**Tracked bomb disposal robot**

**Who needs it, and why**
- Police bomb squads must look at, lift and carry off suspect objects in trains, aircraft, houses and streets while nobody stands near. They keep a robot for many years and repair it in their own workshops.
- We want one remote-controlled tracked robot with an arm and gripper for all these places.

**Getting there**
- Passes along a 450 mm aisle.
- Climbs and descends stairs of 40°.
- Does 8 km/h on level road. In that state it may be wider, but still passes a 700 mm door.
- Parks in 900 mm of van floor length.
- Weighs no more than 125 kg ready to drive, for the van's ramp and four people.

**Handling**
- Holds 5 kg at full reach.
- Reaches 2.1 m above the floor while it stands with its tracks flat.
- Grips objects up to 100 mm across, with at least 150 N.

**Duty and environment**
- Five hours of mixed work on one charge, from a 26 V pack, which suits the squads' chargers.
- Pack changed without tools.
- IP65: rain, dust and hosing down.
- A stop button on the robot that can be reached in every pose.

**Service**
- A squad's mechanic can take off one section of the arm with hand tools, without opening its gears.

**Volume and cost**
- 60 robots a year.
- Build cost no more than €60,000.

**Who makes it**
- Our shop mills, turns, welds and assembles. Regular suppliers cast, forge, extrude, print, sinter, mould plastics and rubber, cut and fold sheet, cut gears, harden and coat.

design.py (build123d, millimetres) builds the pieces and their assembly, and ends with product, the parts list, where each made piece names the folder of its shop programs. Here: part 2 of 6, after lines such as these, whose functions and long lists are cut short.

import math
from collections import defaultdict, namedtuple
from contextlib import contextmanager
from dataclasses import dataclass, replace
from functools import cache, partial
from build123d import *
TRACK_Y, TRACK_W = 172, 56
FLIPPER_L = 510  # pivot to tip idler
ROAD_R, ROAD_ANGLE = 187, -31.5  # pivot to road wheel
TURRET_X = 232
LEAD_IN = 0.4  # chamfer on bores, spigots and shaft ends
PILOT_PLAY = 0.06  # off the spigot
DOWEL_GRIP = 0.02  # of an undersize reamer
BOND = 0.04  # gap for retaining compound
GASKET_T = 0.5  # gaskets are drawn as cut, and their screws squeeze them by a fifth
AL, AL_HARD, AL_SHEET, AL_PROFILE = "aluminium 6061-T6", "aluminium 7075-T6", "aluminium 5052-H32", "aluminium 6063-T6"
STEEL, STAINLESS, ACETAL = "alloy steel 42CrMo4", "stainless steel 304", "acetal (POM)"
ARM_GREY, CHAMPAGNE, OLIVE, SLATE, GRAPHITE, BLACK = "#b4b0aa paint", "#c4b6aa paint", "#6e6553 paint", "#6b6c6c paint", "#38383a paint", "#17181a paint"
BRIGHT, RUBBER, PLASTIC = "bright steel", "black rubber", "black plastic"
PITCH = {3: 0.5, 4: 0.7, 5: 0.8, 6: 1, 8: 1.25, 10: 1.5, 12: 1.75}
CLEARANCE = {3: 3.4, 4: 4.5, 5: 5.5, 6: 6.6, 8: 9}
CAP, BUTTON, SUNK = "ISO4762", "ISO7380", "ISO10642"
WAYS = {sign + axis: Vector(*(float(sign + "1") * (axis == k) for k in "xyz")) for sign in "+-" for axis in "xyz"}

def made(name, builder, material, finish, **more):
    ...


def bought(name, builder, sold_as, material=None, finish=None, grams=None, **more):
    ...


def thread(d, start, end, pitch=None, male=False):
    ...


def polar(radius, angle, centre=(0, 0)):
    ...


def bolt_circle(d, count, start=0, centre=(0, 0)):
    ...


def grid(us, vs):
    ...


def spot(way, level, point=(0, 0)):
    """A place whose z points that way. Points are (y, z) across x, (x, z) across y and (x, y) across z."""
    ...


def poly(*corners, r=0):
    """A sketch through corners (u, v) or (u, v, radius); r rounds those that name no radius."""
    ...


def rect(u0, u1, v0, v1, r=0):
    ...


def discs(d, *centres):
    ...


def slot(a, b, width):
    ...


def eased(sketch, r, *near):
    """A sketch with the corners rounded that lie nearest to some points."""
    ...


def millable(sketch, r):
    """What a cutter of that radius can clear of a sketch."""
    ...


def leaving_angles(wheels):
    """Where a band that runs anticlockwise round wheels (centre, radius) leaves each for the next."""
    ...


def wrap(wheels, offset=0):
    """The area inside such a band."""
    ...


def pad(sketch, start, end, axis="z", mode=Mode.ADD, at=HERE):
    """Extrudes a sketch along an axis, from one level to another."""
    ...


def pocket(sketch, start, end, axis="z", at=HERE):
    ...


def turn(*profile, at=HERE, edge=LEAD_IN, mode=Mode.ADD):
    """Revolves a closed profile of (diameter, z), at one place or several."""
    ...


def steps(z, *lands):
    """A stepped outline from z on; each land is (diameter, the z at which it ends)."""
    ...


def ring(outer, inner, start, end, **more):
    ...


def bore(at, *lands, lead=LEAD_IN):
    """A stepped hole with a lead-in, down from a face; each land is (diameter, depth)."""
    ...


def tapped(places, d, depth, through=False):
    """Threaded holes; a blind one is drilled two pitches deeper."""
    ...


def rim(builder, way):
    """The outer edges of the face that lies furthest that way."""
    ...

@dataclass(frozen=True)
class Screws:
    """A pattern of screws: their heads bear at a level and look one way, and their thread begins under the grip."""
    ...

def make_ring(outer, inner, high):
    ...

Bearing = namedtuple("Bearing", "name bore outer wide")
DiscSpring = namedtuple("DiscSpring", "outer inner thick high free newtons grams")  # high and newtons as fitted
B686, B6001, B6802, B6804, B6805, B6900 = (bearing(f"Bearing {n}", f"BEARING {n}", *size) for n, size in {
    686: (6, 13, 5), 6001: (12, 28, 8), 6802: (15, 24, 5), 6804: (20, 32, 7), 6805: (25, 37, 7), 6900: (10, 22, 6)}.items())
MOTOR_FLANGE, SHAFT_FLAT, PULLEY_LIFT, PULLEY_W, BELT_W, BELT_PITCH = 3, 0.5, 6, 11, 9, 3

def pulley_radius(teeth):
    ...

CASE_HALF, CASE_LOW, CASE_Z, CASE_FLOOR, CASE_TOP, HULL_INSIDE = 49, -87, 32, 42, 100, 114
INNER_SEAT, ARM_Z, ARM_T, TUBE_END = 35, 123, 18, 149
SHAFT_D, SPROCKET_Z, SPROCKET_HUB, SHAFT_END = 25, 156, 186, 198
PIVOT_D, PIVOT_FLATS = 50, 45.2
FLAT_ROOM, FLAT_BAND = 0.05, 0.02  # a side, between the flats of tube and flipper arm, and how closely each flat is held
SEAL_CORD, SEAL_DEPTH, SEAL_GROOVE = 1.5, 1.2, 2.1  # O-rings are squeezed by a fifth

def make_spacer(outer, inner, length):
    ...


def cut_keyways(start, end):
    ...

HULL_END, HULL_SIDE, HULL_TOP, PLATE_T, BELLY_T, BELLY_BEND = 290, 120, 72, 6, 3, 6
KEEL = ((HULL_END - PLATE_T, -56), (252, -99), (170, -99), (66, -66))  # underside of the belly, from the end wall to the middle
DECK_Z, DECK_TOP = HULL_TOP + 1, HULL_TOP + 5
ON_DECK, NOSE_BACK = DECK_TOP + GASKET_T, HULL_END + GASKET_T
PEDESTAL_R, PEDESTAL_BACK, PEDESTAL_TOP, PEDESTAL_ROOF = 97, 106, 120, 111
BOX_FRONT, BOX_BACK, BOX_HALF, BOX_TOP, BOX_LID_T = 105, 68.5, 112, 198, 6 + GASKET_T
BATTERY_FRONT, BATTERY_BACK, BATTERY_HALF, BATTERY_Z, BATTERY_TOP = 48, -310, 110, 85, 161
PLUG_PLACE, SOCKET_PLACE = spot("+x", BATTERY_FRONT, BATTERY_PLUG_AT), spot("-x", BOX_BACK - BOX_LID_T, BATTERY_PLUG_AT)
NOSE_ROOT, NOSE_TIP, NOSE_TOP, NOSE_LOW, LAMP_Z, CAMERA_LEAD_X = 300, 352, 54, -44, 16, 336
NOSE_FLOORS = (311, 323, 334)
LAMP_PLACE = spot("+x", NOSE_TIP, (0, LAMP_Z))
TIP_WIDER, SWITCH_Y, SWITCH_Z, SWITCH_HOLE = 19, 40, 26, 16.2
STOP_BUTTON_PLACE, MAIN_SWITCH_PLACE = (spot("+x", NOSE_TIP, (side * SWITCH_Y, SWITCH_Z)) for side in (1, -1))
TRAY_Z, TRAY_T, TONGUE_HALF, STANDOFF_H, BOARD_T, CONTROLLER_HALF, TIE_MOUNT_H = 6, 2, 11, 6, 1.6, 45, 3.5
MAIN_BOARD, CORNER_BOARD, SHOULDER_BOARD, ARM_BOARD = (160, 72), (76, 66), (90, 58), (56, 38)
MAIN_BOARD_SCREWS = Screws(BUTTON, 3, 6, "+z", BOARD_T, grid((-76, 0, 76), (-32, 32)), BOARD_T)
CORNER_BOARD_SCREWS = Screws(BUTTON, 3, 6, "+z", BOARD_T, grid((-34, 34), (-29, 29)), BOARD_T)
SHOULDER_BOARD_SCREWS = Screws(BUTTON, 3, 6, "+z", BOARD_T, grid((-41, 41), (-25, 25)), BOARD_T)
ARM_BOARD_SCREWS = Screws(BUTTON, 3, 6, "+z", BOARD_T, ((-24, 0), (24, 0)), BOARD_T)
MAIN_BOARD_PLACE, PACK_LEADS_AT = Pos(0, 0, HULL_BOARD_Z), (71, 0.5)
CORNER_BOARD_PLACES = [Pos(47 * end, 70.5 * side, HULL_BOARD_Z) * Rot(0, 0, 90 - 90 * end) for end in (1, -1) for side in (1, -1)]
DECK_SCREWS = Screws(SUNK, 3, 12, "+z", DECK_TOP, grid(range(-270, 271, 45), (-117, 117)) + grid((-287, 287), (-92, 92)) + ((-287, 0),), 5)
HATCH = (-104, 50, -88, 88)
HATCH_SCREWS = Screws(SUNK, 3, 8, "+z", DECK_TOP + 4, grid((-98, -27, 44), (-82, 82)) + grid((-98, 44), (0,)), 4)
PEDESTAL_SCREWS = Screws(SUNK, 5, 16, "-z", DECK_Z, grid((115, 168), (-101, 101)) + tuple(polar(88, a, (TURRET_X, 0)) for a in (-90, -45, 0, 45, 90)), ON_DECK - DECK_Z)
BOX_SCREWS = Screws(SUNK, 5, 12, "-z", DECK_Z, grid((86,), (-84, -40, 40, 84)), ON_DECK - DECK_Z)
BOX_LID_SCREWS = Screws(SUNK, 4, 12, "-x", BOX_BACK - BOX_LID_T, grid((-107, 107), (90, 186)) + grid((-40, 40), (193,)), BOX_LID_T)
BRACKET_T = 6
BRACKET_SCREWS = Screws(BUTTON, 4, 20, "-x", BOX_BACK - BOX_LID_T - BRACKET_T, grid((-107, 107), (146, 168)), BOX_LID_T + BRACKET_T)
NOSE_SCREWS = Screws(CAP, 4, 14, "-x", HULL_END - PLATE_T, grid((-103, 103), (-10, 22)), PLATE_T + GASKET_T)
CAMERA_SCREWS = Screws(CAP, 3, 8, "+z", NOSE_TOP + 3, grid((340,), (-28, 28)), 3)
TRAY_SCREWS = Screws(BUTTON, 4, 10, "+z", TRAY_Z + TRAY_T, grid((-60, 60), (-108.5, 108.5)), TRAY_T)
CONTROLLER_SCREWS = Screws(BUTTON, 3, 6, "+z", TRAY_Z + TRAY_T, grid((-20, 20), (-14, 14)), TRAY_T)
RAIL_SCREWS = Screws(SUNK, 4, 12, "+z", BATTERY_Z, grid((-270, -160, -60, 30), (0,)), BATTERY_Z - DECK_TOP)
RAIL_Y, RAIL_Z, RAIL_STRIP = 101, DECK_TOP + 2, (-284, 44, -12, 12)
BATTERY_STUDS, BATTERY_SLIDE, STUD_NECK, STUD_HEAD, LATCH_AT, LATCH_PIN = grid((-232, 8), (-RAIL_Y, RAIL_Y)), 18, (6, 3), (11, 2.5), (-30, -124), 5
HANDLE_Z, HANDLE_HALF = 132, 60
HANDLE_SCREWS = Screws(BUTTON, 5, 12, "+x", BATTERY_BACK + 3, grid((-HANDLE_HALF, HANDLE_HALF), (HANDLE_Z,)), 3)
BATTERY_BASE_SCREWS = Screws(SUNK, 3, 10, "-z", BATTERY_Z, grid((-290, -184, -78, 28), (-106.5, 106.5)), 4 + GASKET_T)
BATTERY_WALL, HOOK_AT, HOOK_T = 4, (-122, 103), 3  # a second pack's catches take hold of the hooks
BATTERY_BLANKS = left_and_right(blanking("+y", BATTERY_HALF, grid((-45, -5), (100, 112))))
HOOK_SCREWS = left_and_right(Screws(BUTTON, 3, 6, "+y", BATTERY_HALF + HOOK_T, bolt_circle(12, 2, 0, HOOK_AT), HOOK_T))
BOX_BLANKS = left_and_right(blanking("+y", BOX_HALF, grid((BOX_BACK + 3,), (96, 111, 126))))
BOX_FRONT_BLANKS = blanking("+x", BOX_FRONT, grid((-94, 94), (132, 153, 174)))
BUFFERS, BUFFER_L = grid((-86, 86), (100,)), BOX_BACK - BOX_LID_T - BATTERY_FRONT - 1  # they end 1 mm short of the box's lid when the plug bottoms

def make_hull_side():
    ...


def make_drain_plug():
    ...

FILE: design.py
def make_end_wall():
    with BuildPart() as wall:
        pad(rect(-HULL_INSIDE, HULL_INSIDE, -58, HULL_TOP) - discs(36, (0, 20)), HULL_END - PLATE_T, HULL_END, "x")
        NOSE_SCREWS.clear()
        tapped([Pos(287, y, HULL_TOP) for y in (-92, 0, 92)], 3, 8)
    return wall.part


def make_belly():
    line = [*KEEL, *[(-x, z) for x, z in KEEL[::-1]]]
    normals = [Vector(b[1] - a[1], a[0] - b[0]).normalized() for a, b in zip(line, line[1:])]
    lower, upper = [], []
    for k, point in enumerate(line):
        before, after = normals[max(k - 1, 0)], normals[min(k, len(normals) - 1)]
        lifted = Vector(point) + (before + after) * (BELLY_T / (1 + before.dot(after)))
        hollow_above, bent = before.cross(after).Z < 0, 0 < k < len(line) - 1
        lower.append((*point, bent * (BELLY_BEND + BELLY_T * hollow_above)))
        upper.append((lifted.X, lifted.Y, bent * (BELLY_BEND + BELLY_T * (not hollow_above))))
    with BuildPart() as belly:
        pad(poly(*lower, *upper[::-1]), -HULL_INSIDE, HULL_INSIDE, "y")
    return belly.part


def make_tray_ledge():
    with BuildPart() as ledge:
        pad(rect(-70, 70, HULL_INSIDE - 12, HULL_INSIDE), TRAY_Z - 8, TRAY_Z)
        tapped([p for p in TRAY_SCREWS.places(down=TRAY_T) if p.position.Y > 0], 4, 8, through=True)
    return ledge.part


def standoff_places():
    screws = MAIN_BOARD_SCREWS.places(MAIN_BOARD_PLACE) + CORNER_BOARD_SCREWS.places(CORNER_BOARD_PLACES)
    return [Pos(p.position.X, p.position.Y, TRAY_Z) for p in screws]


def make_tray():
    with BuildPart() as tray:  # its tongues lead the harnesses between the gears
        pad(rect(-86, 86, -113, 113, 5) + rect(-274, 274, -TONGUE_HALF, TONGUE_HALF, 4), TRAY_Z, TRAY_Z + TRAY_T)
        pocket(slot((0, 56), (0, 88), 14) + slot((0, -56), (0, -88), 14) + discs(4.2, *[tuple(p.position)[:2] for p in standoff_places()]), TRAY_Z, TRAY_Z + TRAY_T)
        TRAY_SCREWS.clear()
        CONTROLLER_SCREWS.clear()
    return tray.part


def make_controller():
    with BuildPart() as controller:
        pad(rect(-CONTROLLER_HALF, CONTROLLER_HALF, -29, 29, 3), TRAY_Z - 28, TRAY_Z)
        CONTROLLER_SCREWS.tap()
    return controller.part


def make_tie_mount():
    with BuildPart() as mount:  # the bundle lies along x
        pad(rect(-6, 6, -6, 6, 1), 0, 1)
        pad(rect(-4, 4, 1, TIE_MOUNT_H) - rect(-2, 2, 1, 2.5), -2, 2, "y")
    return mount.part


def make_board(size, screws, lead_holes=()):
    with BuildPart() as board:
        pad(rect(-size[0] / 2, size[0] / 2, -size[1] / 2, size[1] / 2) - discs(3.2, *screws.points), 0, BOARD_T)
        if lead_holes:
            pocket(discs(4.4, *lead_holes), 0, BOARD_T)
    return board.part


def make_gasket(outline, hollow, level, *screws):
    """Lies on a housing's rim, on the side of the screws' heads."""
    way = screws[0].way
    with BuildPart() as gasket:
        pad(outline() - hollow(), *sorted((level, level + GASKET_T * sum(WAYS[way]))), way[1])
        for pattern in screws:
            pocket(discs(CLEARANCE[pattern.d], *pattern.points), level - 1, level + 1, way[1])
    return gasket.part


def make_deck_gasket():
    with BuildPart() as gasket:
        pad(rect(-HULL_END - 2, HULL_END + 2, -122, 122, 3) - rect(-282, 282, -112, 112, 3) - discs(3.4, *DECK_SCREWS.points), HULL_TOP, DECK_Z)
    return gasket.part


def hatch_opening():
    return rect(HATCH[0] + 12, HATCH[1] - 12, HATCH[2] + 12, HATCH[3] - 12, 8)


def make_deck():
    with BuildPart() as deck:
        pad(rect(-HULL_END - 2, HULL_END + 2, -122, 122, 3) + discs(2 * PEDESTAL_R, (TURRET_X, 0)), DECK_Z, DECK_TOP)
        pocket(hatch_opening() + box_cable_way() + poly((112, -90), (190, -90), (246, -74), (280, -50), (280, 50), (246, 74), (190, 90), (112, 90), r=10), DECK_Z, DECK_TOP)
        for screws in (DECK_SCREWS, PEDESTAL_SCREWS, BOX_SCREWS):
            screws.clear()
        HATCH_SCREWS.tap(through=4)
        RAIL_SCREWS.tap([Pos(0, RAIL_Y), Pos(0, -RAIL_Y)], through=4)
    return deck.part


def make_hatch():
    with BuildPart() as hatch:
        pad(rect(*HATCH, 6), DECK_TOP + 1, DECK_TOP + 4)
        HATCH_SCREWS.clear()
    return hatch.part


def make_hatch_gasket():
    with BuildPart() as gasket:
        pad(rect(*HATCH, 6) - hatch_opening() - discs(3.4, *HATCH_SCREWS.points), DECK_TOP, DECK_TOP + 1)
    return gasket.part


def nose_section(x, wall=0, r=0, wider=0):
    root = ((70, NOSE_LOW), (HULL_INSIDE, -20), (HULL_INSIDE, 30), (70, NOSE_TOP))
    tip = [(y + wider, z) for y, z in ((34, -6), (45, 0), (45, NOSE_TOP - 6), (34, NOSE_TOP))]
    share = (x - NOSE_ROOT) / (NOSE_TIP - NOSE_ROOT)
    inward = ((-0.25, 1), (-1, 0.6), (-1, -0.6), (-0.25, -1))
    half = [[a + share * (b - a) + wall * c for a, b, c in zip(*corner)] for corner in zip(root, tip, inward)]
    return poly(*[(y, z) for y, z in half], *[(-y, z) for y, z in half[::-1]], r=r)


def make_nose(*switches):
    half, wider = SWITCH_Y + 15, TIP_WIDER
    with BuildPart() as nose:
        pad(nose_section(NOSE_ROOT), NOSE_BACK, NOSE_ROOT, "x")
        loft([Plane.YZ.offset(x) * nose_section(x, wider=wider) for x in (NOSE_ROOT, NOSE_TIP)], ruled=True)
        for floor in NOSE_FLOORS:
            pocket(nose_section(floor, 4, 9, wider), HULL_END, floor, "x")
        pocket(rect(-half, half, -4, 46, 9), HULL_END, NOSE_TIP - 10, "x")
        bore(LAMP_PLACE, (26.2, 10), lead=0)
        for place in switches:
            bore(place, (SWITCH_HOLE, 10), lead=0)
        pocket(discs(10, (CAMERA_LEAD_X, 0)), 40, NOSE_TOP)
        NOSE_SCREWS.tap()
        CAMERA_SCREWS.tap()
    return nose.part


def make_drive_camera():
    with BuildPart() as camera:
        pad(rect(-22, 22, NOSE_TOP, NOSE_TOP + 38, 3), 330, NOSE_TIP, "x")
        pad(rect(334, 346, -33, 33, 3), NOSE_TOP, NOSE_TOP + 3)
        turn((0, 0), (28, 0), (28, 4), (22, 4), (18, 1), (0, 2), at=spot("+x", NOSE_TIP, (0, NOSE_TOP + 19)), edge=0)
        CAMERA_SCREWS.clear()
    return camera.part


def make_drive_lamp():
    with BuildPart() as lamp:
        turn((0, -14), (26, -14), (26, 0), (34, 0), (34, 3), (26, 3), (16, 5), (0, 6))
        thread(26, (0, 0, -14), (0, 0, -8), 1, male=True)
    return lamp.part


def box_cable_way():
    return rect(76, 98, -24, 24, 6.5)


def box_outline():
    return poly((-BOX_HALF, ON_DECK), (BOX_HALF, ON_DECK), (BOX_HALF, BOX_TOP, 10), (-BOX_HALF, BOX_TOP, 10))


def box_hollow():
    return rect(-102, 102, DECK_TOP + 9, BOX_TOP - 10, 11)


def make_power_box():
    with BuildPart() as box:
        pad(box_outline(), BOX_BACK, BOX_FRONT, "x")
        chamfer(rim(box, "+x"), 2)
        pocket(box_hollow(), BOX_BACK, BOX_FRONT - 3, "x")
        pocket(box_cable_way(), DECK_TOP, DECK_TOP + 9)
        BOX_SCREWS.tap(through=9 - GASKET_T)
        BOX_LID_SCREWS.tap()
        BRACKET_SCREWS.tap()
        for screws in BOX_BLANKS:
            screws.tap(through=10)
        BOX_FRONT_BLANKS.tap(through=3)
    return box.part


def make_power_box_lid():
    with BuildPart() as lid:
        pad(box_outline(), BOX_BACK - BOX_LID_T, BOX_BACK - GASKET_T, "x")
        bore(SOCKET_PLACE, (24.3, BOX_LID_T), lead=0)
        BOX_LID_SCREWS.clear()
        BRACKET_SCREWS.clear()
    return lid.part


def make_magazine_bracket():
    with BuildPart() as bracket:
        outline = poly((100, 136, 3), (176, 136, 22), (176, 264, 9), (136, 264, 9), (136, 178, 8), (100, 178, 3))
        pad(outline - slot((156, 186), (156, 246), 20) - discs(4.5, *[p for p in BRACKET_SCREWS.points if p[0] > 0]), -BRACKET_T / 2, BRACKET_T / 2, "x")
    return bracket.part


def make_battery_socket():
    with BuildPart() as socket:
        turn((0, -12), (24, -12), (24, 0), (32, 0), (32, 10), (18, 10), (18, 1), (0, 1))
        thread(24, (0, 0, -12), (0, 0, -4), 1, male=True)
    return socket.part


def make_battery_plug():
    with BuildPart() as plug:
        turn((0, -9), (24, -9), (24, 0), (32, 0), (32, 4), (17.9, 4), (17.9, 12), (0, 12))
        thread(24, (0, 0, -9), (0, 0, -3), 1, male=True)
    return plug.part


def make_stop_button():
    with BuildPart() as button:
        turn((0, -32), (16, -32), (16, 0), (24, 0), (24, 5), (14, 5), (14, 10), (30, 10), (30, 16), (20, 20), (0, 20))
        thread(16, (0, 0, -32), (0, 0, -6), 1, male=True)
    return button.part


def make_main_switch():
    with BuildPart() as switch:
        turn((0, -32), (16, -32), (16, 0), (24, 0), (24, 5), (19, 5), (19, 9), (0, 9))
        pad(slot((0, -7), (0, 7), 5), 9, 19)
        thread(16, (0, 0, -32), (0, 0, -6), 1, male=True)
    return switch.part


def latch_ear(y=0):
    return rect(LATCH_AT[0] - 12, LATCH_AT[0] + 12, LATCH_AT[1] - 10 + y, y - RAIL_Y, 6)


def make_battery_rail(latched=False):
    (neck, neck_h), back = STUD_NECK, -BATTERY_SLIDE - 7
    side = [(back, 9.5, 3.2), (-16, 9.5), (-9, neck / 2 + 0.15), (neck / 2 + 0.5, neck / 2 + 0.15)]
    with BuildPart() as rail:
        pad(strip := rect(*RAIL_STRIP, 3), RAIL_Z, BATTERY_Z)
        if latched:
            pad(eased(strip + latch_ear(RAIL_Y), 3, *bolt_circle(24, 2, 0, (LATCH_AT[0], RAIL_STRIP[2]))), RAIL_Z, BATTERY_Z)
            pocket(discs(LATCH_PIN + 0.2, (LATCH_AT[0], LATCH_AT[1] + RAIL_Y)), RAIL_Z, BATTERY_Z)
        for x, _ in BATTERY_STUDS[::2]:
            pocket(poly(*side, *[(u, -v, *r) for u, v, *r in side[::-1]], r=3), RAIL_Z, BATTERY_Z, at=Pos(x, 0))
            pocket(rect(back, 7, -9.5, 9.5, 3.2), RAIL_Z, BATTERY_Z - neck_h + 0.2, at=Pos(x, 0))
        RAIL_SCREWS.clear()
    return rail.part


def make_battery_stud():
    (neck, neck_h), (head, head_h) = STUD_NECK, STUD_HEAD
    low = -neck_h - head_h
    with BuildPart() as stud:
        turn((0, low), *steps(low, (head, -neck_h), (neck, 0), (4, 3.5)), (0, 3.5))
        pocket(poly(*bolt_circle(3.5, 6)), low, low + 2)
        thread(4, (0, 0, 0), (0, 0, 3.5), male=True)
    return stud.part


def make_battery_latch():
    with BuildPart() as plunger:
        turn((0, -5), *steps(-5, (LATCH_PIN, 0.2), (10, 4), (12, 22), (14, 30), (21, 38)), (0, 38))
        pad(poly(*bolt_circle(14, 6)), 4, 10)
        thread(10, (0, 0, 0.2), (0, 0, 4), 1, male=True)
    return plunger.part


def make_battery_handle():
    half, back = HANDLE_HALF, BATTERY_BACK
    bow = poly((back, -half - 5), (back - 36, -half - 5, 16), (back - 36, half + 5, 16), (back, half + 5), (back, half - 5), (back - 28, half - 5, 8), (back - 28, 5 - half, 8), (back, 5 - half))
    with BuildPart() as handle:
        pad(bow, HANDLE_Z - 7, HANDLE_Z + 7)
        fillet([edge for edge in rim(handle, "+z") + rim(handle, "-z") if edge.center().X < back - 1], 2.5)
        HANDLE_SCREWS.tap()
    return handle.part


def make_rail_gasket():
    with BuildPart() as gasket:
        pad(rect(*RAIL_STRIP, 3) - discs(CLEARANCE[RAIL_SCREWS.d], *RAIL_SCREWS.points), DECK_TOP, RAIL_Z)
    return gasket.part


def make_battery_base():
    with BuildPart() as base:
        pad(rect(BATTERY_BACK - 1, BATTERY_FRONT + 1, -BATTERY_HALF - 2, BATTERY_HALF + 2, 6) + latch_ear(), BATTERY_Z, BATTERY_Z + 4)
        pocket(discs(10, LATCH_AT), BATTERY_Z, BATTERY_Z + 4)
        thread(10, (*LATCH_AT, BATTERY_Z + 4), (*LATCH_AT, BATTERY_Z), 1)
        tapped([spot("-z", BATTERY_Z, stud) for stud in BATTERY_STUDS], 4, 4, through=True)
        BATTERY_BASE_SCREWS.clear()
    return base.part


def battery_outline():
    return rect(BATTERY_BACK, BATTERY_FRONT, -BATTERY_HALF, BATTERY_HALF, 5)


def battery_hollow():
    inside = BATTERY_HALF - BATTERY_WALL
    return millable(rect(BATTERY_BACK + 3, BATTERY_FRONT - 5, -inside, inside) - discs(7, *BATTERY_BASE_SCREWS.points), 10.5)


def make_battery_case():
    with BuildPart() as case:
        pad(battery_outline(), BATTERY_Z + BATTERY_BASE_SCREWS.grip, BATTERY_TOP)
        chamfer(rim(case, "+z"), 1.5)
        for y in (-42, 42):  # a second pack slides on in these grooves
            pocket(rect(BATTERY_BACK, BATTERY_FRONT, y - 7, y + 7), BATTERY_TOP - 1, BATTERY_TOP)
        pad(discs(20, *grid((-280, -100), (-86, 86))) + rect(-196, -176, -8, 8, 2), BATTERY_TOP, BATTERY_TOP + 3)
        pocket(battery_hollow(), BATTERY_Z, BATTERY_TOP - 3)
        bore(PLUG_PLACE, (24.3, 5), lead=0)
        tapped([spot("+x", BATTERY_FRONT, p) for p in BUFFERS], 5, 5, through=True)
        BATTERY_BASE_SCREWS.tap()
        HANDLE_SCREWS.clear()
        for screws in BATTERY_BLANKS + HOOK_SCREWS:
            screws.tap(through=BATTERY_WALL)
    return case.part


def make_battery_buffer():
    with BuildPart() as buffer:
        turn((0, -6), *steps(-6, (5, 0), (15, BUFFER_L - 2)), (11, BUFFER_L), (0, BUFFER_L))
        pocket(poly(*bolt_circle(4.6, 6)), BUFFER_L - 4, BUFFER_L)
        thread(5, (0, 0, -6), (0, 0, 0), male=True)
    return buffer.part


def make_battery_hook():
    half = [(11, -5, 3), (11, 4, 1), (20, 4, 1), (20, 8, 1)]
    with BuildPart() as hook:
        pad(poly(*half, *[(-x, z, r) for x, z, r in half[::-1]]) - discs(CLEARANCE[3], *bolt_circle(12, 2)), BATTERY_HALF, BATTERY_HALF + HOOK_T, "y")
    return hook.part


def make_battery_module():
    with BuildPart() as cells:
        pad(rect(BATTERY_BACK + 8, BATTERY_FRONT - 50, -100, 100, 10), BATTERY_Z + 4, BATTERY_TOP - 4)
    return cells.part


made("Hull side", make_hull_side, AL, BLACK)
made("End wall", make_end_wall, AL, BLACK)
made("Belly", make_belly, AL_SHEET, BLACK)
made("Tray ledge", make_tray_ledge, AL, BLACK)
made("Tray", make_tray, AL_SHEET, "aluminium")
made("Deck gasket", make_deck_gasket, "rubber EPDM", RUBBER)
made("Deck", make_deck, AL, BLACK)
made("Hatch", make_hatch, AL, BLACK)
made("Hatch gasket", make_hatch_gasket, "rubber EPDM", RUBBER)
made("Nose", partial(make_nose, STOP_BUTTON_PLACE), AL, BLACK)
made("Tail", partial(make_nose, STOP_BUTTON_PLACE, MAIN_SWITCH_PLACE), AL, BLACK)
made("Nose gasket", partial(make_gasket, partial(nose_section, NOSE_ROOT), partial(nose_section, NOSE_FLOORS[0], 4, 9), NOSE_BACK, NOSE_SCREWS), "rubber EPDM", RUBBER)
made("Box foot gasket", partial(make_gasket, partial(rect, BOX_BACK, BOX_FRONT, -BOX_HALF, BOX_HALF), box_cable_way, ON_DECK, BOX_SCREWS), "rubber EPDM", RUBBER)
made("Battery gasket", partial(make_gasket, battery_outline, battery_hollow, BATTERY_Z + BATTERY_BASE_SCREWS.grip, BATTERY_BASE_SCREWS), "rubber EPDM", RUBBER)
made("Power box", make_power_box, AL, CHAMPAGNE)
made("Power box gasket", partial(make_gasket, box_outline, box_hollow, BOX_BACK, BOX_LID_SCREWS, BRACKET_SCREWS), "rubber EPDM", RUBBER)
made("Power box lid", make_power_box_lid, AL, CHAMPAGNE)
made("Magazine bracket", make_magazine_bracket, AL_HARD, CHAMPAGNE)
made("Battery rail", make_battery_rail, AL, CHAMPAGNE)
made("Latch rail", partial(make_battery_rail, latched=True), AL, CHAMPAGNE)
made("Rail gasket", make_rail_gasket, "rubber EPDM", RUBBER)
made("Battery base", make_battery_base, AL, CHAMPAGNE)
made("Battery case", make_battery_case, AL, CHAMPAGNE)
made("Battery hook", make_battery_hook, AL, CHAMPAGNE)
made("Main board", partial(make_board, MAIN_BOARD, MAIN_BOARD_SCREWS, bolt_circle(14, 2, 90, PACK_LEADS_AT)), "FR4", "green plastic")
made("Corner board", partial(make_board, CORNER_BOARD, CORNER_BOARD_SCREWS), "FR4", "green plastic")
made("Shoulder board", partial(make_board, SHOULDER_BOARD, SHOULDER_BOARD_SCREWS), "FR4", "green plastic")
made("Arm board", partial(make_board, ARM_BOARD, ARM_BOARD_SCREWS), "FR4", "green plastic")
bought("Standoff", partial(make_ring, 4.2, 3, TRAY_T + STANDOFF_H), "STANDOFF M3x8")
bought("Drain plug", make_drain_plug, "screw plug M10 with hexagon socket and bonded seal", "stainless steel", "stainless steel", 14)
bought("Controller", make_controller, "embedded robot computer 24 V 10 W with CAN, tilt sensor and a switch with three 100BASE-T1 ports", "aluminium", GRAPHITE, 220)
bought("Tie mount", make_tie_mount, "adhesive cable tie mount 12 x 12", "PA6", PLASTIC, 0.25)
bought("Drive camera", make_drive_camera, "sealed colour camera 24 V 2 W, IP67, with lead and foot seal", "aluminium", "aluminium", 80)
bought("Drive lamp", make_drive_lamp, "sealed LED lamp 24 V 3 W, IP67, with solder lugs", "aluminium", "chrome", 25)
bought("Battery socket", make_battery_socket, "sealed blind-mate power socket, 2 poles, 80 A, screw terminals", "PA6", PLASTIC, 30)
bought("Battery plug", make_battery_plug, "sealed blind-mate power plug, 2 poles, 80 A, screw terminals", "PA6", PLASTIC, 30)
bought("Stop button", make_stop_button, "emergency stop button 16 mm, 1 NC, 24 V 3 A, IP67, with solder lugs", "PA6", "red plastic", 25)
bought("Main switch", make_main_switch, "rotary on-off switch 16 mm, 24 V 5 A, IP67, with solder lugs", "PA6", PLASTIC, 20)
bought("Battery stud", make_battery_stud, "low-head shoulder screw 6 x 3, M4", "stainless steel", "stainless steel", 3)
bought("Battery buffer", make_battery_buffer, "stop stud 15 x 13 with hexagon socket, M5", "aluminium", CHAMPAGNE, 6)
bought("Battery latch", make_battery_latch, "spring indexing plunger M10x1, pin 5, with pull knob", "stainless steel", PLASTIC, 25)
bought("Battery handle", make_battery_handle, "bow handle, 120 centres, M5", "PA6", PLASTIC, 25)
bought("Battery module", make_battery_module, "lithium-ion battery module 26 V 40 Ah with protection board, thermistor and 60 A fuse", "ABS", "blue plastic", 5800)

# ======================================================================================================
# Flipper: x runs from the pivot to the tip idler, y up, z outward
# ======================================================================================================
IDLER_R, IDLER_RIM, DISC_IN, DISC_OUT = 68, 3, 18.5, 25.5
SPROCKET_R, SPROCKET_TEETH, SPROCKET_W, SPROCKET_BOSS = 122, 50, 20, 76
TOOTH_TIP_R, TOOTH_FLANK, TOOTH_GAP = 123, 12, (119.5, 4.05)  # the teeth stand 5 deep in the links, and friction holds on flanks so steep; radius and size of the round between two
LINKS, LINK_HALF, CLEAT_H = 54, 4, 14
LINK_L, RIB_HALF = 25, 20  # each cleat is vulcanised onto its primed link, round a dovetail rib that takes the pull
HORN_IN, HORN_OUT, HORN_H = 11.5, DISC_IN - 0.5, 9  # two guide horns on each link run astride the sprocket and the rails, and between the idlers' discs
TIP_AT, ROAD_AT, KNOB_AT = (FLIPPER_L, 0), polar(ROAD_R, ROAD_ANGLE), (261, 0)
TRACK_WHEELS = [((0, 0), SPROCKET_R), (ROAD_AT, IDLER_R + LINK_HALF), (TIP_AT, IDLER_R + LINK_HALF)]  # at the hinge pins
FRAME_HALF, RAIL_HALF, RAIL_H, RAIL_WAIST = 11, 17, 21, 1.5
# The slider enters the frame's socket at its full section, and bends with 61 MPa when the clutch slips. It bears on the socket's floor; the knob pin, which is screwed fast, keeps it in.
SOCKET_MOUTH, SOCKET_HALF, SLIDER_END, SLIDER_EDGE = 242, 14, 277, 2.5
GUIDE_START, GUIDE_END, GUIDE_HALF, SLIDER_START, SLIDER_HALF, SLIDER_T = 148, 222, 25, 174, 15, 18
# The spring presses with 560 N, against 546 from the rated pull. More than that lands the slider on the set screw inside the spring, which frees 3 mm of chain; it takes 15 to lift it off the teeth.
# With the knob pin out, a key reaches that screw through the frame: it is run in until it touches and eased by the recoil, and so follows the chain's wear through the take-up
SPRING_BORE, SPRING_FITTED, SPRING_WIRE, SPRING_COILS, RECOIL_SCREW, RECOIL, TAKE_UP = 16, 73, (3.2, 2.5), 23, (8, 90), 1.5, 8
DOGS, SPRING_SEAT = bolt_circle(54, 3, 60), GUIDE_START + SPRING_FITTED
LOWER_RUN = Pos(*ROAD_AT) * Rot(0, 0, leaving_angles(TRACK_WHEELS)[1] + 90) * Pos(0, -IDLER_R + 0.3)  # x along the run, y = 0 on the rail's sliding face
UPPER_RUN = Pos(*TIP_AT) * Rot(0, 0, leaving_angles(TRACK_WHEELS)[2] + 90) * Pos(0, -IDLER_R + 0.3)
LOWER_RAIL_SCREWS = Screws(CAP, 5, 20, "-y", 10, grid((80, 170, 280), (0,)), RAIL_H - 10)
UPPER_RAIL_SCREWS = Screws(CAP, 5, 20, "-y", 10, grid((250, 264), (0,)), RAIL_H - 10)
GUIDE_FACE, GUIDE_T, GUIDE_WASHER = TRACK_Y + SLIDER_T / 2, 3, (9, 4.3, 0.8)
GUIDE_SCREWS = Screws(BUTTON, 4, 12, "+z", GUIDE_FACE + GUIDE_T + GUIDE_WASHER[2], grid((179, 197, 215), (-20, 20)), GUIDE_T + GUIDE_WASHER[2])
SLIDER_STOP = Screws(BUTTON, 4, 10, "-z", 156, ((206, 9.5),), 0)
DISC_SCREW = Screws(BUTTON, 6, 12, "+z", DISC_OUT - 4, ((0, 0),), 3)
KNOB_SCREW = Screws(BUTTON, 6, 10, "-z", -SOCKET_HALF - 1.6, (KNOB_AT,), 1.8)
WHEEL_Z, RIM_HALF, RIM_D, BEAD_D, TYRE_D, TYRE_HALF, LUGS = 256, 33, 118, 101.6, 320, 52, 13
HUB_FLOOR, WEDGE_WASHER = WHEEL_Z - 10, (19.5, 13, 2)
VALVE_R, VALVE_D = 39, 9  # the tube's angled valve leaves through a notch between the rim's halves
RIM_SCREWS = Screws(CAP, 5, 16, "+z", WHEEL_Z + 4, bolt_circle(76, 6, 30), 8)
RETAINER_SCREWS = Screws(SUNK, 3, 12, "+z", WHEEL_Z + 22, bolt_circle(31, 2, 90), 6)


def on_run(run, x, y):
    return tuple((run * Pos(x, y)).position)[:2]


@cache
def track_stretches():
    """Length, and place by distance, of each arc and straight of the pin line. A place has x outward."""
    angles, stretches = leaving_angles(TRACK_WHEELS), []
    for k, (centre, radius) in enumerate(TRACK_WHEELS):
        next_centre, next_radius = TRACK_WHEELS[(k + 1) % 3]
        stretches.append((radius * math.radians((angles[k] - angles[k - 1]) % 360), lambda s, c=centre, r=radius, a=angles[k - 1]: Pos(*c) * Rot(0, 0, a + math.degrees(s / r)) * Pos(r, 0)))
        stretches.append((math.dist(polar(radius, angles[k], centre), polar(next_radius, angles[k], next_centre)), lambda s, c=centre, r=radius, a=angles[k]: Pos(*c) * Rot(0, 0, a) * Pos(r, s)))
    return stretches


def on_track(links):
    """The place so many links on from the hinge pin behind the sprocket."""
    whole = sum(length for length, _ in track_stretches())
    distance = (SPROCKET_R * math.radians((180 - leaving_angles(TRACK_WHEELS)[-1]) % 360) + links * whole / LINKS) % whole
    for length, place in track_stretches():
        if distance <= length:
            return place(distance)
        distance -= length


def link_rib():
    """Across the link and out of its back."""
    return poly((-4, 0), (4, 0), (5.5, 6, 0.8), (-5.5, 6, 0.8))


def make_track_chain():
    link, pin = rect(0, LINK_HALF, -LINK_L / 2, LINK_L / 2), discs(3.4, (-1, 0))
    floor = (TOOTH_TIP_R - SPROCKET_R, 3.2)
    mouth = polar(6.5, 180 - TOOTH_FLANK, floor)
    tooth_pocket = poly(floor, mouth, *[(x, -y) for x, y in (mouth, floor)])
    horn = poly((-3, -10), (-3, 10), (-LINK_HALF - HORN_H, 4), (-LINK_HALF - HORN_H, -4))
    band = wrap(TRACK_WHEELS, 1.5) + [on_track(k + 0.5) * link for k in range(LINKS)] - wrap(TRACK_WHEELS, -LINK_HALF)
    with BuildPart() as chain:
        pad(band, 1 - TRACK_W / 2, TRACK_W / 2 - 1)
        pad(Sketch() + [on_track(k) * pin for k in range(LINKS)], -TRACK_W / 2, TRACK_W / 2)
        pad(Sketch() + [on_track(k + 0.5) * Pos(LINK_HALF, 0) * Rot(0, 0, -90) * link_rib() for k in range(LINKS)], -RIB_HALF, RIB_HALF)
        for start, end in ((-HORN_OUT, -HORN_IN), (HORN_IN, HORN_OUT)):
            pad(Sketch() + [on_track(k + 0.5) * horn for k in range(LINKS)], start, end)
        pocket(Sketch() + [on_track(k / 2 + 0.25) * tooth_pocket for k in range(2 * LINKS)], -SPROCKET_W / 2 - 0.5, SPROCKET_W / 2 + 0.5)
    return chain.part


def make_cleat():
    with BuildPart() as cleat:
        loft([rect(-11.5, 11.5, -27, 27), Pos(0, 0, CLEAT_H) * rect(-5.5, 5.5, -22, 22)], ruled=True)
        pocket(link_rib(), -RIB_HALF, RIB_HALF, "y")
    return cleat.part


def make_sprocket():
    low, high, root = -SPROCKET_W / 2, SPROCKET_W / 2, SPROCKET_R - LINK_HALF
    hub_low, hub_high, tips = SPROCKET_Z - TRACK_Y, SPROCKET_HUB - TRACK_Y, 2 * TOOTH_TIP_R
    (gap_r, round_r), spread = TOOTH_GAP, math.sin(math.radians(TOOTH_FLANK + 180 / SPROCKET_TEETH))
    gap = wrap([((gap_r, 0), round_r), ((gap_r + 8, 0), round_r + 8 * spread)])
    window = poly(polar(42, -10), polar(104, -15), polar(106, 0), polar(104, 15), polar(42, 10), r=5.5)
    with BuildPart() as sprocket:
        turn((SHAFT_D, hub_low), *steps(hub_low, (SPROCKET_BOSS, low), (tips, -4), (2 * root - 8, 4), (tips, high), (SPROCKET_BOSS, hub_high)), (SHAFT_D, hub_high))
        pocket(Sketch() + [Rot(0, 0, 360 * k / SPROCKET_TEETH) * gap for k in range(SPROCKET_TEETH)], low, high)
        pocket(Sketch() + [Rot(0, 0, 36 * k) * window for k in range(10)], low, high)
        for start, end in ((low, -4), (4, high)):
            pocket(discs(2 * root - 18) - discs(SPROCKET_BOSS), start, end)
        bore([Pos(*dog, hub_high) for dog in DOGS], (8 - DOWEL_GRIP, 12), (7.8, 13))
        cut_keyways(hub_low, hub_high)
    return sprocket.part


def make_flipper_arm():
    top, face = ARM_Z + ARM_T, GUIDE_FACE
    with BuildPart() as arm:
        pad(wrap([((0, 0), 38), ((100, 0), GUIDE_HALF)]) + rect(100, GUIDE_END, -GUIDE_HALF, GUIDE_HALF), ARM_Z, face)
        crank = poly((-40, ARM_Z), (140, ARM_Z, 10), (186, SLIDER_STOP.level, 11), (GUIDE_END, SLIDER_STOP.level), (GUIDE_END, face), (126, face), (126, top, 11), (-40, top))
        pad(crank, -40, 40, "y", Mode.INTERSECT)
        pocket(discs(PIVOT_D + 0.05) & rect(-30, 30, -PIVOT_FLATS / 2 - FLAT_ROOM, PIVOT_FLATS / 2 + FLAT_ROOM), ARM_Z, top)
        pocket(rect(44, 108, -16, 16, 8.5), ARM_Z + 5, top)
        pocket(rect(GUIDE_START, GUIDE_END + 10, -SLIDER_HALF, SLIDER_HALF, 2.1), face - SLIDER_T, face)
        pocket(slot((GUIDE_START + 14, -5), (GUIDE_START + 14, 5), 17), ARM_Z, face)  # lets dirt out from under the spring
        GUIDE_SCREWS.tap()
        SLIDER_STOP.tap(through=face - SLIDER_T - SLIDER_STOP.level)
    return arm.part


def make_guide_plate():
    with BuildPart() as plate:
        pad(rect(SLIDER_START - 2, GUIDE_END, -GUIDE_HALF, GUIDE_HALF, 3), GUIDE_FACE, GUIDE_FACE + GUIDE_T)
        GUIDE_SCREWS.clear()
    return plate.part


def make_tension_slider():
    half, thick, (stop_x, stop_y), d = SLIDER_HALF - 0.05, SLIDER_T / 2 - 0.05, SLIDER_STOP.points[0], RECOIL_SCREW[0]
    with BuildPart() as slider:
        pad(rect(SLIDER_START, SLIDER_END, -half, half), -thick, thick)
        chamfer(slider.edges().filter_by(Axis.X), SLIDER_EDGE)
        bore(Pos(*KNOB_AT, thick), (12, 2 * thick))
        bore(spot("-x", SLIDER_START), (SPRING_BORE, SPRING_SEAT - SLIDER_START), (round(d - PITCH[d], 1), SLIDER_END - SLIDER_START), lead=0)
        tapped([spot("-x", SPRING_SEAT)], d, 23, through=True)
        pocket(slot((stop_x - TAKE_UP, stop_y), (stop_x + 2 * RECOIL, stop_y), 4.5), -thick, 3.5 - thick)  # for the stop screw
    return slider.part


def make_tension_spring():
    (wide, thick), outer = SPRING_WIRE, SPRING_BORE - 0.5
    pitch = (SPRING_FITTED - thick - 0.2) / SPRING_COILS
    section = (Plane.XZ * rect(outer / 2 - wide, outer / 2, 0.1, thick + 0.1)).face()
    coil = Solid.sweep(section, Wire([Edge.make_helix(pitch, pitch, (outer - wide) / 2, center=(0, 0, k * pitch)) for k in range(SPRING_COILS)]), is_frenet=True)
    with BuildPart() as spring:
        add(coil)
        for end in (0, SPRING_FITTED - thick / 2):  # closed and ground
            ring(outer + 0.2, outer - 2 * wide - 0.2, end, end + thick / 2, edge=0)
    return spring.part


def make_recoil_screw():
    d, length = RECOIL_SCREW
    with BuildPart() as screw:
        ring(d, 0, 0, length, edge=0.8)
        pocket(poly(*bolt_circle(4.6, 6)), length - 5, length)
        thread(d, (0, 0, 0), (0, 0, length), male=True)
    return screw.part

def make_flipper_frame():
    seat = lambda run, x: (*on_run(run, x, RAIL_H), 2)
    outline = poly((*polar(28, 37, TIP_AT), 16), (*polar(28, 125, TIP_AT), 16), (448, -34, 30), (365, -58, 9), (285, -12, 9), (281, 20, 6), seat(UPPER_RUN, 243), seat(UPPER_RUN, 271),
                   (251, 21, 4.2), (SOCKET_MOUTH, 20, 2), (SOCKET_MOUTH, -20, 2), (258, -28, 9), (282, -80, 8.5), (205, -102, 20), (*polar(30, 75, ROAD_AT), 16), (*polar(28, 160, ROAD_AT), 16),
                   (*polar(28, 245, ROAD_AT), 16), seat(LOWER_RUN, 40), seat(LOWER_RUN, 322), (*polar(28, -50, TIP_AT), 16))
    web = poly((286, -22), (364, -65), (452, -41), (458, -57), (222, -122), (218, -107), (292, -86), (270, -36), r=4.2)
    with BuildPart() as frame:
        pad(outline, -FRAME_HALF, FRAME_HALF)
        pad(outline & poly((230, -25), (272, -25), (290, -8), (290, 31), (264, 31), (250, 19.9), (230, 19.9), r=5), -SOCKET_HALF, SOCKET_HALF)
        pad(discs(48, TIP_AT, ROAD_AT) - discs(34, TIP_AT, ROAD_AT), -SOCKET_HALF, SOCKET_HALF)  # collars keep grit from the bearings
        for way, level in (("+z", FRAME_HALF), ("-z", -FRAME_HALF)):
            bore([spot(way, level, p) for p in (TIP_AT, ROAD_AT)], (B6001.outer, B6001.wide), (24, FRAME_HALF))
            pocket(web, *sorted((level, math.copysign(5, level))))
        reliefs = discs(8.4, *grid((3.9 - SLIDER_HALF, SLIDER_HALF - 3.9), (3.9 - SLIDER_T / 2, SLIDER_T / 2 - 3.9)))  # clear the slider's edges
        pocket(rect(-SLIDER_HALF, SLIDER_HALF, -SLIDER_T / 2, SLIDER_T / 2, 4.2) + reliefs, SOCKET_MOUTH, SLIDER_END, "x")
        pocket(discs(9), SLIDER_END, SLIDER_END + 12, "x")
        bore(Pos(*KNOB_AT, SOCKET_HALF), (12, 2 * SOCKET_HALF))
        pocket(discs(9, (270, 24)), -SOCKET_HALF, SOCKET_HALF)
        LOWER_RAIL_SCREWS.tap(LOWER_RUN)
        UPPER_RAIL_SCREWS.tap(UPPER_RUN)
    return frame.part


def cut_flanks(*waists):
    """The ways for the chain's horns, and a shallow waist over each stretch (from, to)."""
    for start, end in ((-RAIL_HALF, 0.5 - HORN_IN), (HORN_IN - 0.5, RAIL_HALF)):
        pocket(rect(0, FLIPPER_L, -1, HORN_H + 1), start, end)
    for level in (-RAIL_HALF, RAIL_HALF - RAIL_WAIST):
        pocket(Sketch() + [rect(*waist, 0, RAIL_H + 1) for waist in waists], level, level + RAIL_WAIST)


def make_lower_rail():
    with BuildPart() as rail:
        pad(poly((22, 4), (40, 0), (324, 0), (342, 4), (330, RAIL_H), (34, RAIL_H), r=2), -RAIL_HALF, RAIL_HALF)
        cut_flanks((66, 262))
        LOWER_RAIL_SCREWS.clear(sunk=10)
    return rail.part


def make_upper_rail():
    with BuildPart() as rail:
        pad(poly((28, 4, 1), (44, 0), (428, 0), (444, 4, 1), (422, RAIL_H - 3), (280, RAIL_H - 3, 7), (274, RAIL_H), (240, RAIL_H), (234, RAIL_H - 3, 7), (44, RAIL_H - 3), r=2), -RAIL_HALF, RAIL_HALF)
        cut_flanks((72, 242), (272, 400))
        UPPER_RAIL_SCREWS.clear(sunk=10)
    return rail.part


def make_knob_pin():
    with BuildPart() as pin:
        turn((0, 0.2 - SOCKET_HALF), (11.95, 0.2 - SOCKET_HALF), (11.95, SOCKET_HALF), (31, SOCKET_HALF), (31, SOCKET_HALF + 7, 2), (9, SOCKET_HALF + 7), (9, SOCKET_HALF + 3), (0, SOCKET_HALF + 3))
        KNOB_SCREW.tap(Pos(-KNOB_AT[0], 0))
    return pin.part


def make_idler_disc():
    outer = 2 * (IDLER_R - IDLER_RIM)
    with BuildPart() as disc:
        turn((12.05, FRAME_HALF), *steps(FRAME_HALF, (16.5, FRAME_HALF + 2), (30, DISC_IN), (outer, DISC_OUT)), *steps(DISC_OUT, (24, DISC_OUT - 4), (6.6, DISC_IN)), (12.05, DISC_IN))
        ring(outer - 7, 33, DISC_OUT - 2, DISC_OUT, edge=0, mode=Mode.SUBTRACT)
        pocket(discs(32, *bolt_circle(84, 6)), DISC_IN, DISC_OUT)
    return disc.part


def make_idler_axle():
    with BuildPart() as axle:
        ring(B6001.bore, 0, 0.2 - DISC_IN, DISC_IN - 0.2)
        tapped([spot("+z", DISC_IN - 0.2), spot("-z", 0.2 - DISC_IN)], 6, 11)
    return axle.part


def make_rim_half():
    with BuildPart() as half:  # 4 inch split rim
        turn((40, 0), (BEAD_D, 0), (BEAD_D, RIM_HALF - 4), (RIM_D, RIM_HALF - 4), (RIM_D, RIM_HALF, 1.2), (95, RIM_HALF, 2), (95, 4), (40, 4))
        pocket(discs(5.5, *RIM_SCREWS.points), 0, 4)
        pocket(slot((VALVE_R, 0), (RIM_D / 2, 0), VALVE_D), 0, VALVE_D / 2)
    return half.part


def make_wheel_hub():
    seat, spigot = WHEEL_Z - 4, 40 - PILOT_PLAY
    with BuildPart() as hub:
        turn(*steps(SPROCKET_HUB, (68, SPROCKET_HUB + 19), (50, seat - 10), (88, seat), (spigot, WHEEL_Z + 16)), (12.5, WHEEL_Z + 16), (12.5, HUB_FLOOR, 0), *steps(HUB_FLOOR, (41, SPROCKET_HUB)))
        bore([spot("-z", SPROCKET_HUB, dog) for dog in DOGS], (8.1, 14), (7.9, 15))
        RIM_SCREWS.tap(through=10)
        RETAINER_SCREWS.tap()
    return hub.part


def make_wheel_retainer():
    seat, tip = RETAINER_SCREWS.level + WEDGE_WASHER[2], SHAFT_END - 16
    with BuildPart() as retainer:
        turn((0, tip), *steps(tip, (12, SHAFT_END + 4), (9.4, SHAFT_END + 8), (12, seat), (30, seat + 10)), (0, seat + 10))
        pocket(rect(-20, 20, 11, 20) + rect(-20, 20, -20, -11), seat + 2, seat + 10)
        thread(12, (0, 0, tip), (0, 0, SHAFT_END + 4), male=True)
    return retainer.part


def make_retainer_plate():
    with BuildPart() as plate:
        pad((discs(64) & rect(-29, 29, -40, 40)) - discs(12.5), WHEEL_Z + 16, RETAINER_SCREWS.level)
        RETAINER_SCREWS.clear()
    return plate.part


def make_tyre():
    bead, crown, tips = BEAD_D / 2 - 1.1, TYRE_D / 2 - 11, TYRE_D / 2
    wall = [(bead, RIM_HALF - 4, 0), (RIM_D / 2 + 1, RIM_HALF - 4, 0), (68, 44, 12), (104, TYRE_HALF + 1, 70), (crown - 3, 46, 20)]
    carcass = poly(*wall, (crown + 1, 0, 60), *[(r, -z, rounded) for r, z, rounded in wall[::-1]])
    with BuildPart() as lug:
        pad(poly((110, -8), (tips - 1, -8), (tips - 1, 22), (tips - 7, 46), (tips - 15, TYRE_HALF), (122, TYRE_HALF - 2), (110, TYRE_HALF - 7)), -30, 30, "y")
        pad(poly((-25, -6), (-12, -7), (17, 28), (24, 56), (10, 56), (3, 32)), 90, tips + 1, "x", Mode.INTERSECT)
    with BuildPart() as tyre:
        revolve(Plane.XZ * carcass, Axis.Z)
        sides = (lug.part, lug.part.mirror(Plane.XY))
        add([Rot(0, 0, 180 * k / LUGS + 2) * sides[k % 2] for k in range(2 * LUGS)])
    return tyre.part


def make_valve():
    with BuildPart() as valve:
        turn((0, -4), *steps(-4, (VALVE_D, 12), (7, 24), (VALVE_D, 33)), (0, 33))
        pad(discs(7.5), 0, BEAD_D / 2 - 1.1 - VALVE_R, "x")
    return valve.part


made("Cleat", make_cleat, "rubber NR", RUBBER)
made("Sprocket", make_sprocket, AL_HARD, "black anodised aluminium")
made("Flipper arm", make_flipper_arm, AL_HARD, SLATE)
made("Guide plate", make_guide_plate, AL, SLATE)
made("Tension slider", make_tension_slider, AL_HARD, OLIVE)
made("Flipper frame", make_flipper_frame, AL_HARD, OLIVE)
made("Lower rail", make_lower_rail, ACETAL, PLASTIC)
made("Upper rail", make_upper_rail, ACETAL, PLASTIC)
made("Knob pin", make_knob_pin, AL_HARD, BLACK)
made("Idler disc", make_idler_disc, AL_HARD, OLIVE)
made("Idler axle", make_idler_axle, "stainless steel 303", BRIGHT)
made("Idler spacer", partial(make_spacer, 16, B6001.bore + 0.2, 2 * (FRAME_HALF - B6001.wide)), "stainless steel 303", BRIGHT)  # between the inner rings
made("Rim half", make_rim_half, AL, "#5f5a55 paint")
made("Wheel hub", make_wheel_hub, AL, SLATE)
made("Wheel retainer", make_wheel_retainer, AL_HARD, SLATE)
made("Retainer plate", make_retainer_plate, AL, GRAPHITE)
bought("Track chain", make_track_chain, "modular link chain, polyamide links with guide horns and dovetail ribs on stainless hinge pins, 56 wide, 54 links of 30.6", "PA6", PLASTIC, 980)
bought("Idler tyre", partial(make_ring, 2 * IDLER_R, 2 * (IDLER_R - IDLER_RIM) + BOND, DISC_OUT - DISC_IN), "flat rubber ring 130 x 3 x 7", "rubber NBR", RUBBER, 11)
bought("Tension spring", make_tension_spring, "die spring ISO 10243 red, 16 x 102 free length, 19.3 N/mm", "spring steel", "red paint", 58)
bought("Recoil screw", make_recoil_screw, "set screw DIN 913 M8x90, 45H, with nylon locking patch", "steel", "blackened steel", 28)
bought("Guide washer", partial(make_ring, *GUIDE_WASHER), "ISO7089 M4", finish="stainless steel")
bought("Washer M6", partial(make_ring, 18, 6.4, 1.6), "large washer ISO 7093 M6", "stainless steel", "stainless steel", 3)
bought("Wedge lock washer", partial(make_ring, *WEDGE_WASHER), "wedge lock washer pair M12", "stainless steel", "stainless steel", 2.3)
bought("Tyre", make_tyre, "pneumatic tyre 4.00-4 with chevron tread and inner tube, 320 x 104, 150 kg", "rubber NR", RUBBER, 1700)
bought("Tyre valve", make_valve, "angled valve stem TR87 of the inner tube, with cap", "rubber EPDM", RUBBER, 8)


# ======================================================================================================
# Strain wave joint, in three sizes: z points to the driven link from the housing's face, x to the motor
# ======================================================================================================
ROLLER_W, HUB_H, LINK_WALL, RING_T, CABLE_TUBE_WALL, TUBE_BUSH_L, BUSH_GRIP = 8, 13, 5, 4, 1, 6, 0.08
SEAL_LEAD_L, SEAL_LEAD_ANGLE = 1.2, 15  # the cable tube's lead-in for its O-ring, ISO 3601-2
WEB_LOW, WEB_HIGH, LINING_T = -6.5, -2.5, 1  # the hub's web lies between the two linings of the slip clutch
# The wave generator is pulled toward the cup with up to 213 N. A snap ring in the input cap lies between the two outer rings, and two more hold the inner rings and the generator against the shaft's collar.
SNAP_T, SNAP_W, SNAP_DEPTH = 1.2, 1.7, 0.4
PLATE_LOW, PLATE_HIGH, CLUTCH_SEAL_Z = WEB_HIGH + LINING_T, WEB_HIGH + LINING_T + 3, WEB_LOW - LINING_T - 2.4

# Dry linings (friction 0.35) slip at 350, 150 and 52 N m. O-rings round the clutch shaft's flange and in its bore keep the reducer's grease from them.
# notch: width and depth of the six that drive the pressure plate.
Clutch = namedtuple("Clutch", "d lining_bore thread notch spring")
CLUTCH_32 = Clutch(78, 56, 30, (6.4, 4), DiscSpring(63, 31, 3.5, 3.85, 4.9, 15000, 65))
CLUTCH_25 = Clutch(58, 36, 25, (5.4, 3), DiscSpring(50, 25.4, 2.5, 2.85, 3.9, 9060, 28))
CLUTCH_17 = Clutch(31.5, 17, 15, (4.4, 1.4), DiscSpring(31.5, 16.3, 2, 2.2, 2.75, 6100, 9))


@dataclass(frozen=True)
class Joint:
    size: int
    ratio: int
    mean_torque: int  # N m, the most that the reducer bears without end
    grams: tuple  # circular spline, flexspline, wave generator
    roller: int  # bore of the crossed roller bearing
    screw: int
    hub_circle: int
    spline: tuple  # diameter, width, bolt circle
    cup: tuple  # diameter, length, boss, bolt circle, bore
    drop: float  # housing face to the cup's boss
    cup_screw: int
    ring_count: int  # screws of the bearing ring
    clutch: Clutch
    tube: int
    bearing: Bearing
    teeth: int  # of the large pulley

    hub_d = property(lambda j: j.roller + 7)
    seal_d = property(lambda j: j.clutch.d + 1 - 2 * SEAL_DEPTH)
    cap_z = property(lambda j: -j.drop - j.cup[1])
    pulley_z = property(lambda j: j.cap_z - 3 - 2 * j.bearing.wide)
    input_seats = property(lambda j: (j.pulley_z + SNAP_T, j.pulley_z + 2 * SNAP_T + j.bearing.wide))
    snap_levels = property(lambda j: (j.pulley_z, j.cap_z + j.spline[1]))
    tube_end = property(lambda j: j.pulley_z - PULLEY_W - 5)
    reader_r = property(lambda j: round(pulley_radius(j.teeth)) + 6)
    hub_screws = property(lambda j: Screws(CAP, j.screw, 12 if j.screw < 5 else 14, "+z", HUB_H + LINK_WALL, bolt_circle(j.hub_circle, 12, 15), LINK_WALL))
    ring_screws = property(lambda j: Screws(SUNK, 3, 10, "+z", RING_T, bolt_circle(j.roller + 23, j.ring_count, 180 / j.ring_count), RING_T))
    cup_screws = property(lambda j: Screws(CAP, j.cup_screw, 2 * j.cup_screw, "-z", -j.drop - 3, bolt_circle(j.cup[3], 8), 3, "blackened steel"))
    cap_screws = property(lambda j: Screws(CAP, j.screw, {3: 16, 4: 20, 5: 25}[j.screw], "-z", j.cap_z - 4, bolt_circle(j.spline[2], 16, 11.25), 4 + j.spline[1]))
    reader_screws = property(lambda j: Screws(CAP, 3, 6, "-z", j.cap_z - 6.5, ((1 - j.reader_r, -7.5), (1 - j.reader_r, 7.5)), 2.5))


SIZE_32 = Joint(32, 160, 281, (430, 105, 355), 90, 5, 88, (110, 14, 100), (81, 36, 52, 40, 26), 33, 8, 10, CLUTCH_32, 15, B6804, 48)
SIZE_25 = Joint(25, 160, 140, (190, 68, 162), 70, 4, 68, (85, 10, 75), (63, 32, 40, 30, 20), 27, 6, 16, CLUTCH_25, 15, B6804, 48)
SIZE_17 = Joint(17, 100, 51, (64, 30, 52), 40, 3, 38, (60, 6.5, 54), (43, 23, 27, 20, 13), 14, 4, 12, CLUTCH_17, 9, B6802, 30)
# The turret carries the whole arm on the shoulder's size of bearing: 850 N m static, against 230 at full reach and 350 when the shoulder's clutch slips
SIZE_25_WIDE = replace(SIZE_25, roller=SIZE_32.roller, ring_count=24)


def cut_joint_seat(j, at, depth, lead=LEAD_IN):
    """The bores and threads of a joint in a housing that is so deep."""
    seat = j.cap_z + j.spline[1]
    bore(at, (j.roller + 16, ROLLER_W), (j.roller + 9, 14), (j.cup[0] + 3, -seat))
    bore(at, (min(j.roller + 9, j.spline[0]), -seat - 2 * j.screw - 4), lead=0)
    bore(at * spot("-z", -depth), (j.spline[0], depth + seat), lead=lead)
    j.ring_screws.tap(at)
    j.cap_screws.tap(at)


def cut_hub_seat(j, at, pilot):
    """The driven link's pilot, cable tube bore and screw holes."""
    bore(at * spot("-z", HUB_H - pilot), (j.hub_d + PILOT_PLAY, pilot), (j.tube + 0.05, pilot + LINK_WALL))
    j.hub_screws.clear(at)


def make_output_hub(j):
    inside, low = j.clutch.d + 1, -ROLLER_W - 5
    with BuildPart() as hub:
        turn(*steps(low, (j.roller - 1, -ROLLER_W - 1.5), (j.roller - 2.4, -ROLLER_W + 0.2), (j.roller, 0), (j.hub_d, HUB_H)), *steps(HUB_H, (inside, WEB_HIGH), (j.clutch.thread + 0.05, WEB_LOW), (inside, low)))
        thread(j.roller - 1, (0, 0, low), (0, 0, -ROLLER_W - 1.5), 0.75, male=True)
        j.hub_screws.tap()
    return hub.part


def make_hub_nut(j):
    with BuildPart() as nut:
        ring(j.hub_d, j.roller - 1, 0, 5)
        pocket(discs(3, *bolt_circle(j.hub_d, 4)), 0, 5)
        thread(j.roller - 1, (0, 0, 0), (0, 0, 5), 0.75)
    return nut.part


def make_bearing_ring(j):
    with BuildPart() as retainer:
        turn((j.roller + 31, 0), (j.roller + 31, RING_T), *steps(RING_T, (j.hub_d + 6, 1), (j.roller + 9, 0)))
        j.ring_screws.clear()
    return retainer.part


def notches(clutch, play=0):
    (wide, deep), r = clutch.notch, clutch.thread / 2
    return Sketch() + [slot(polar(r - deep + wide / 2, a), polar(r + wide, a), wide - play) for a in range(0, 360, 60)]
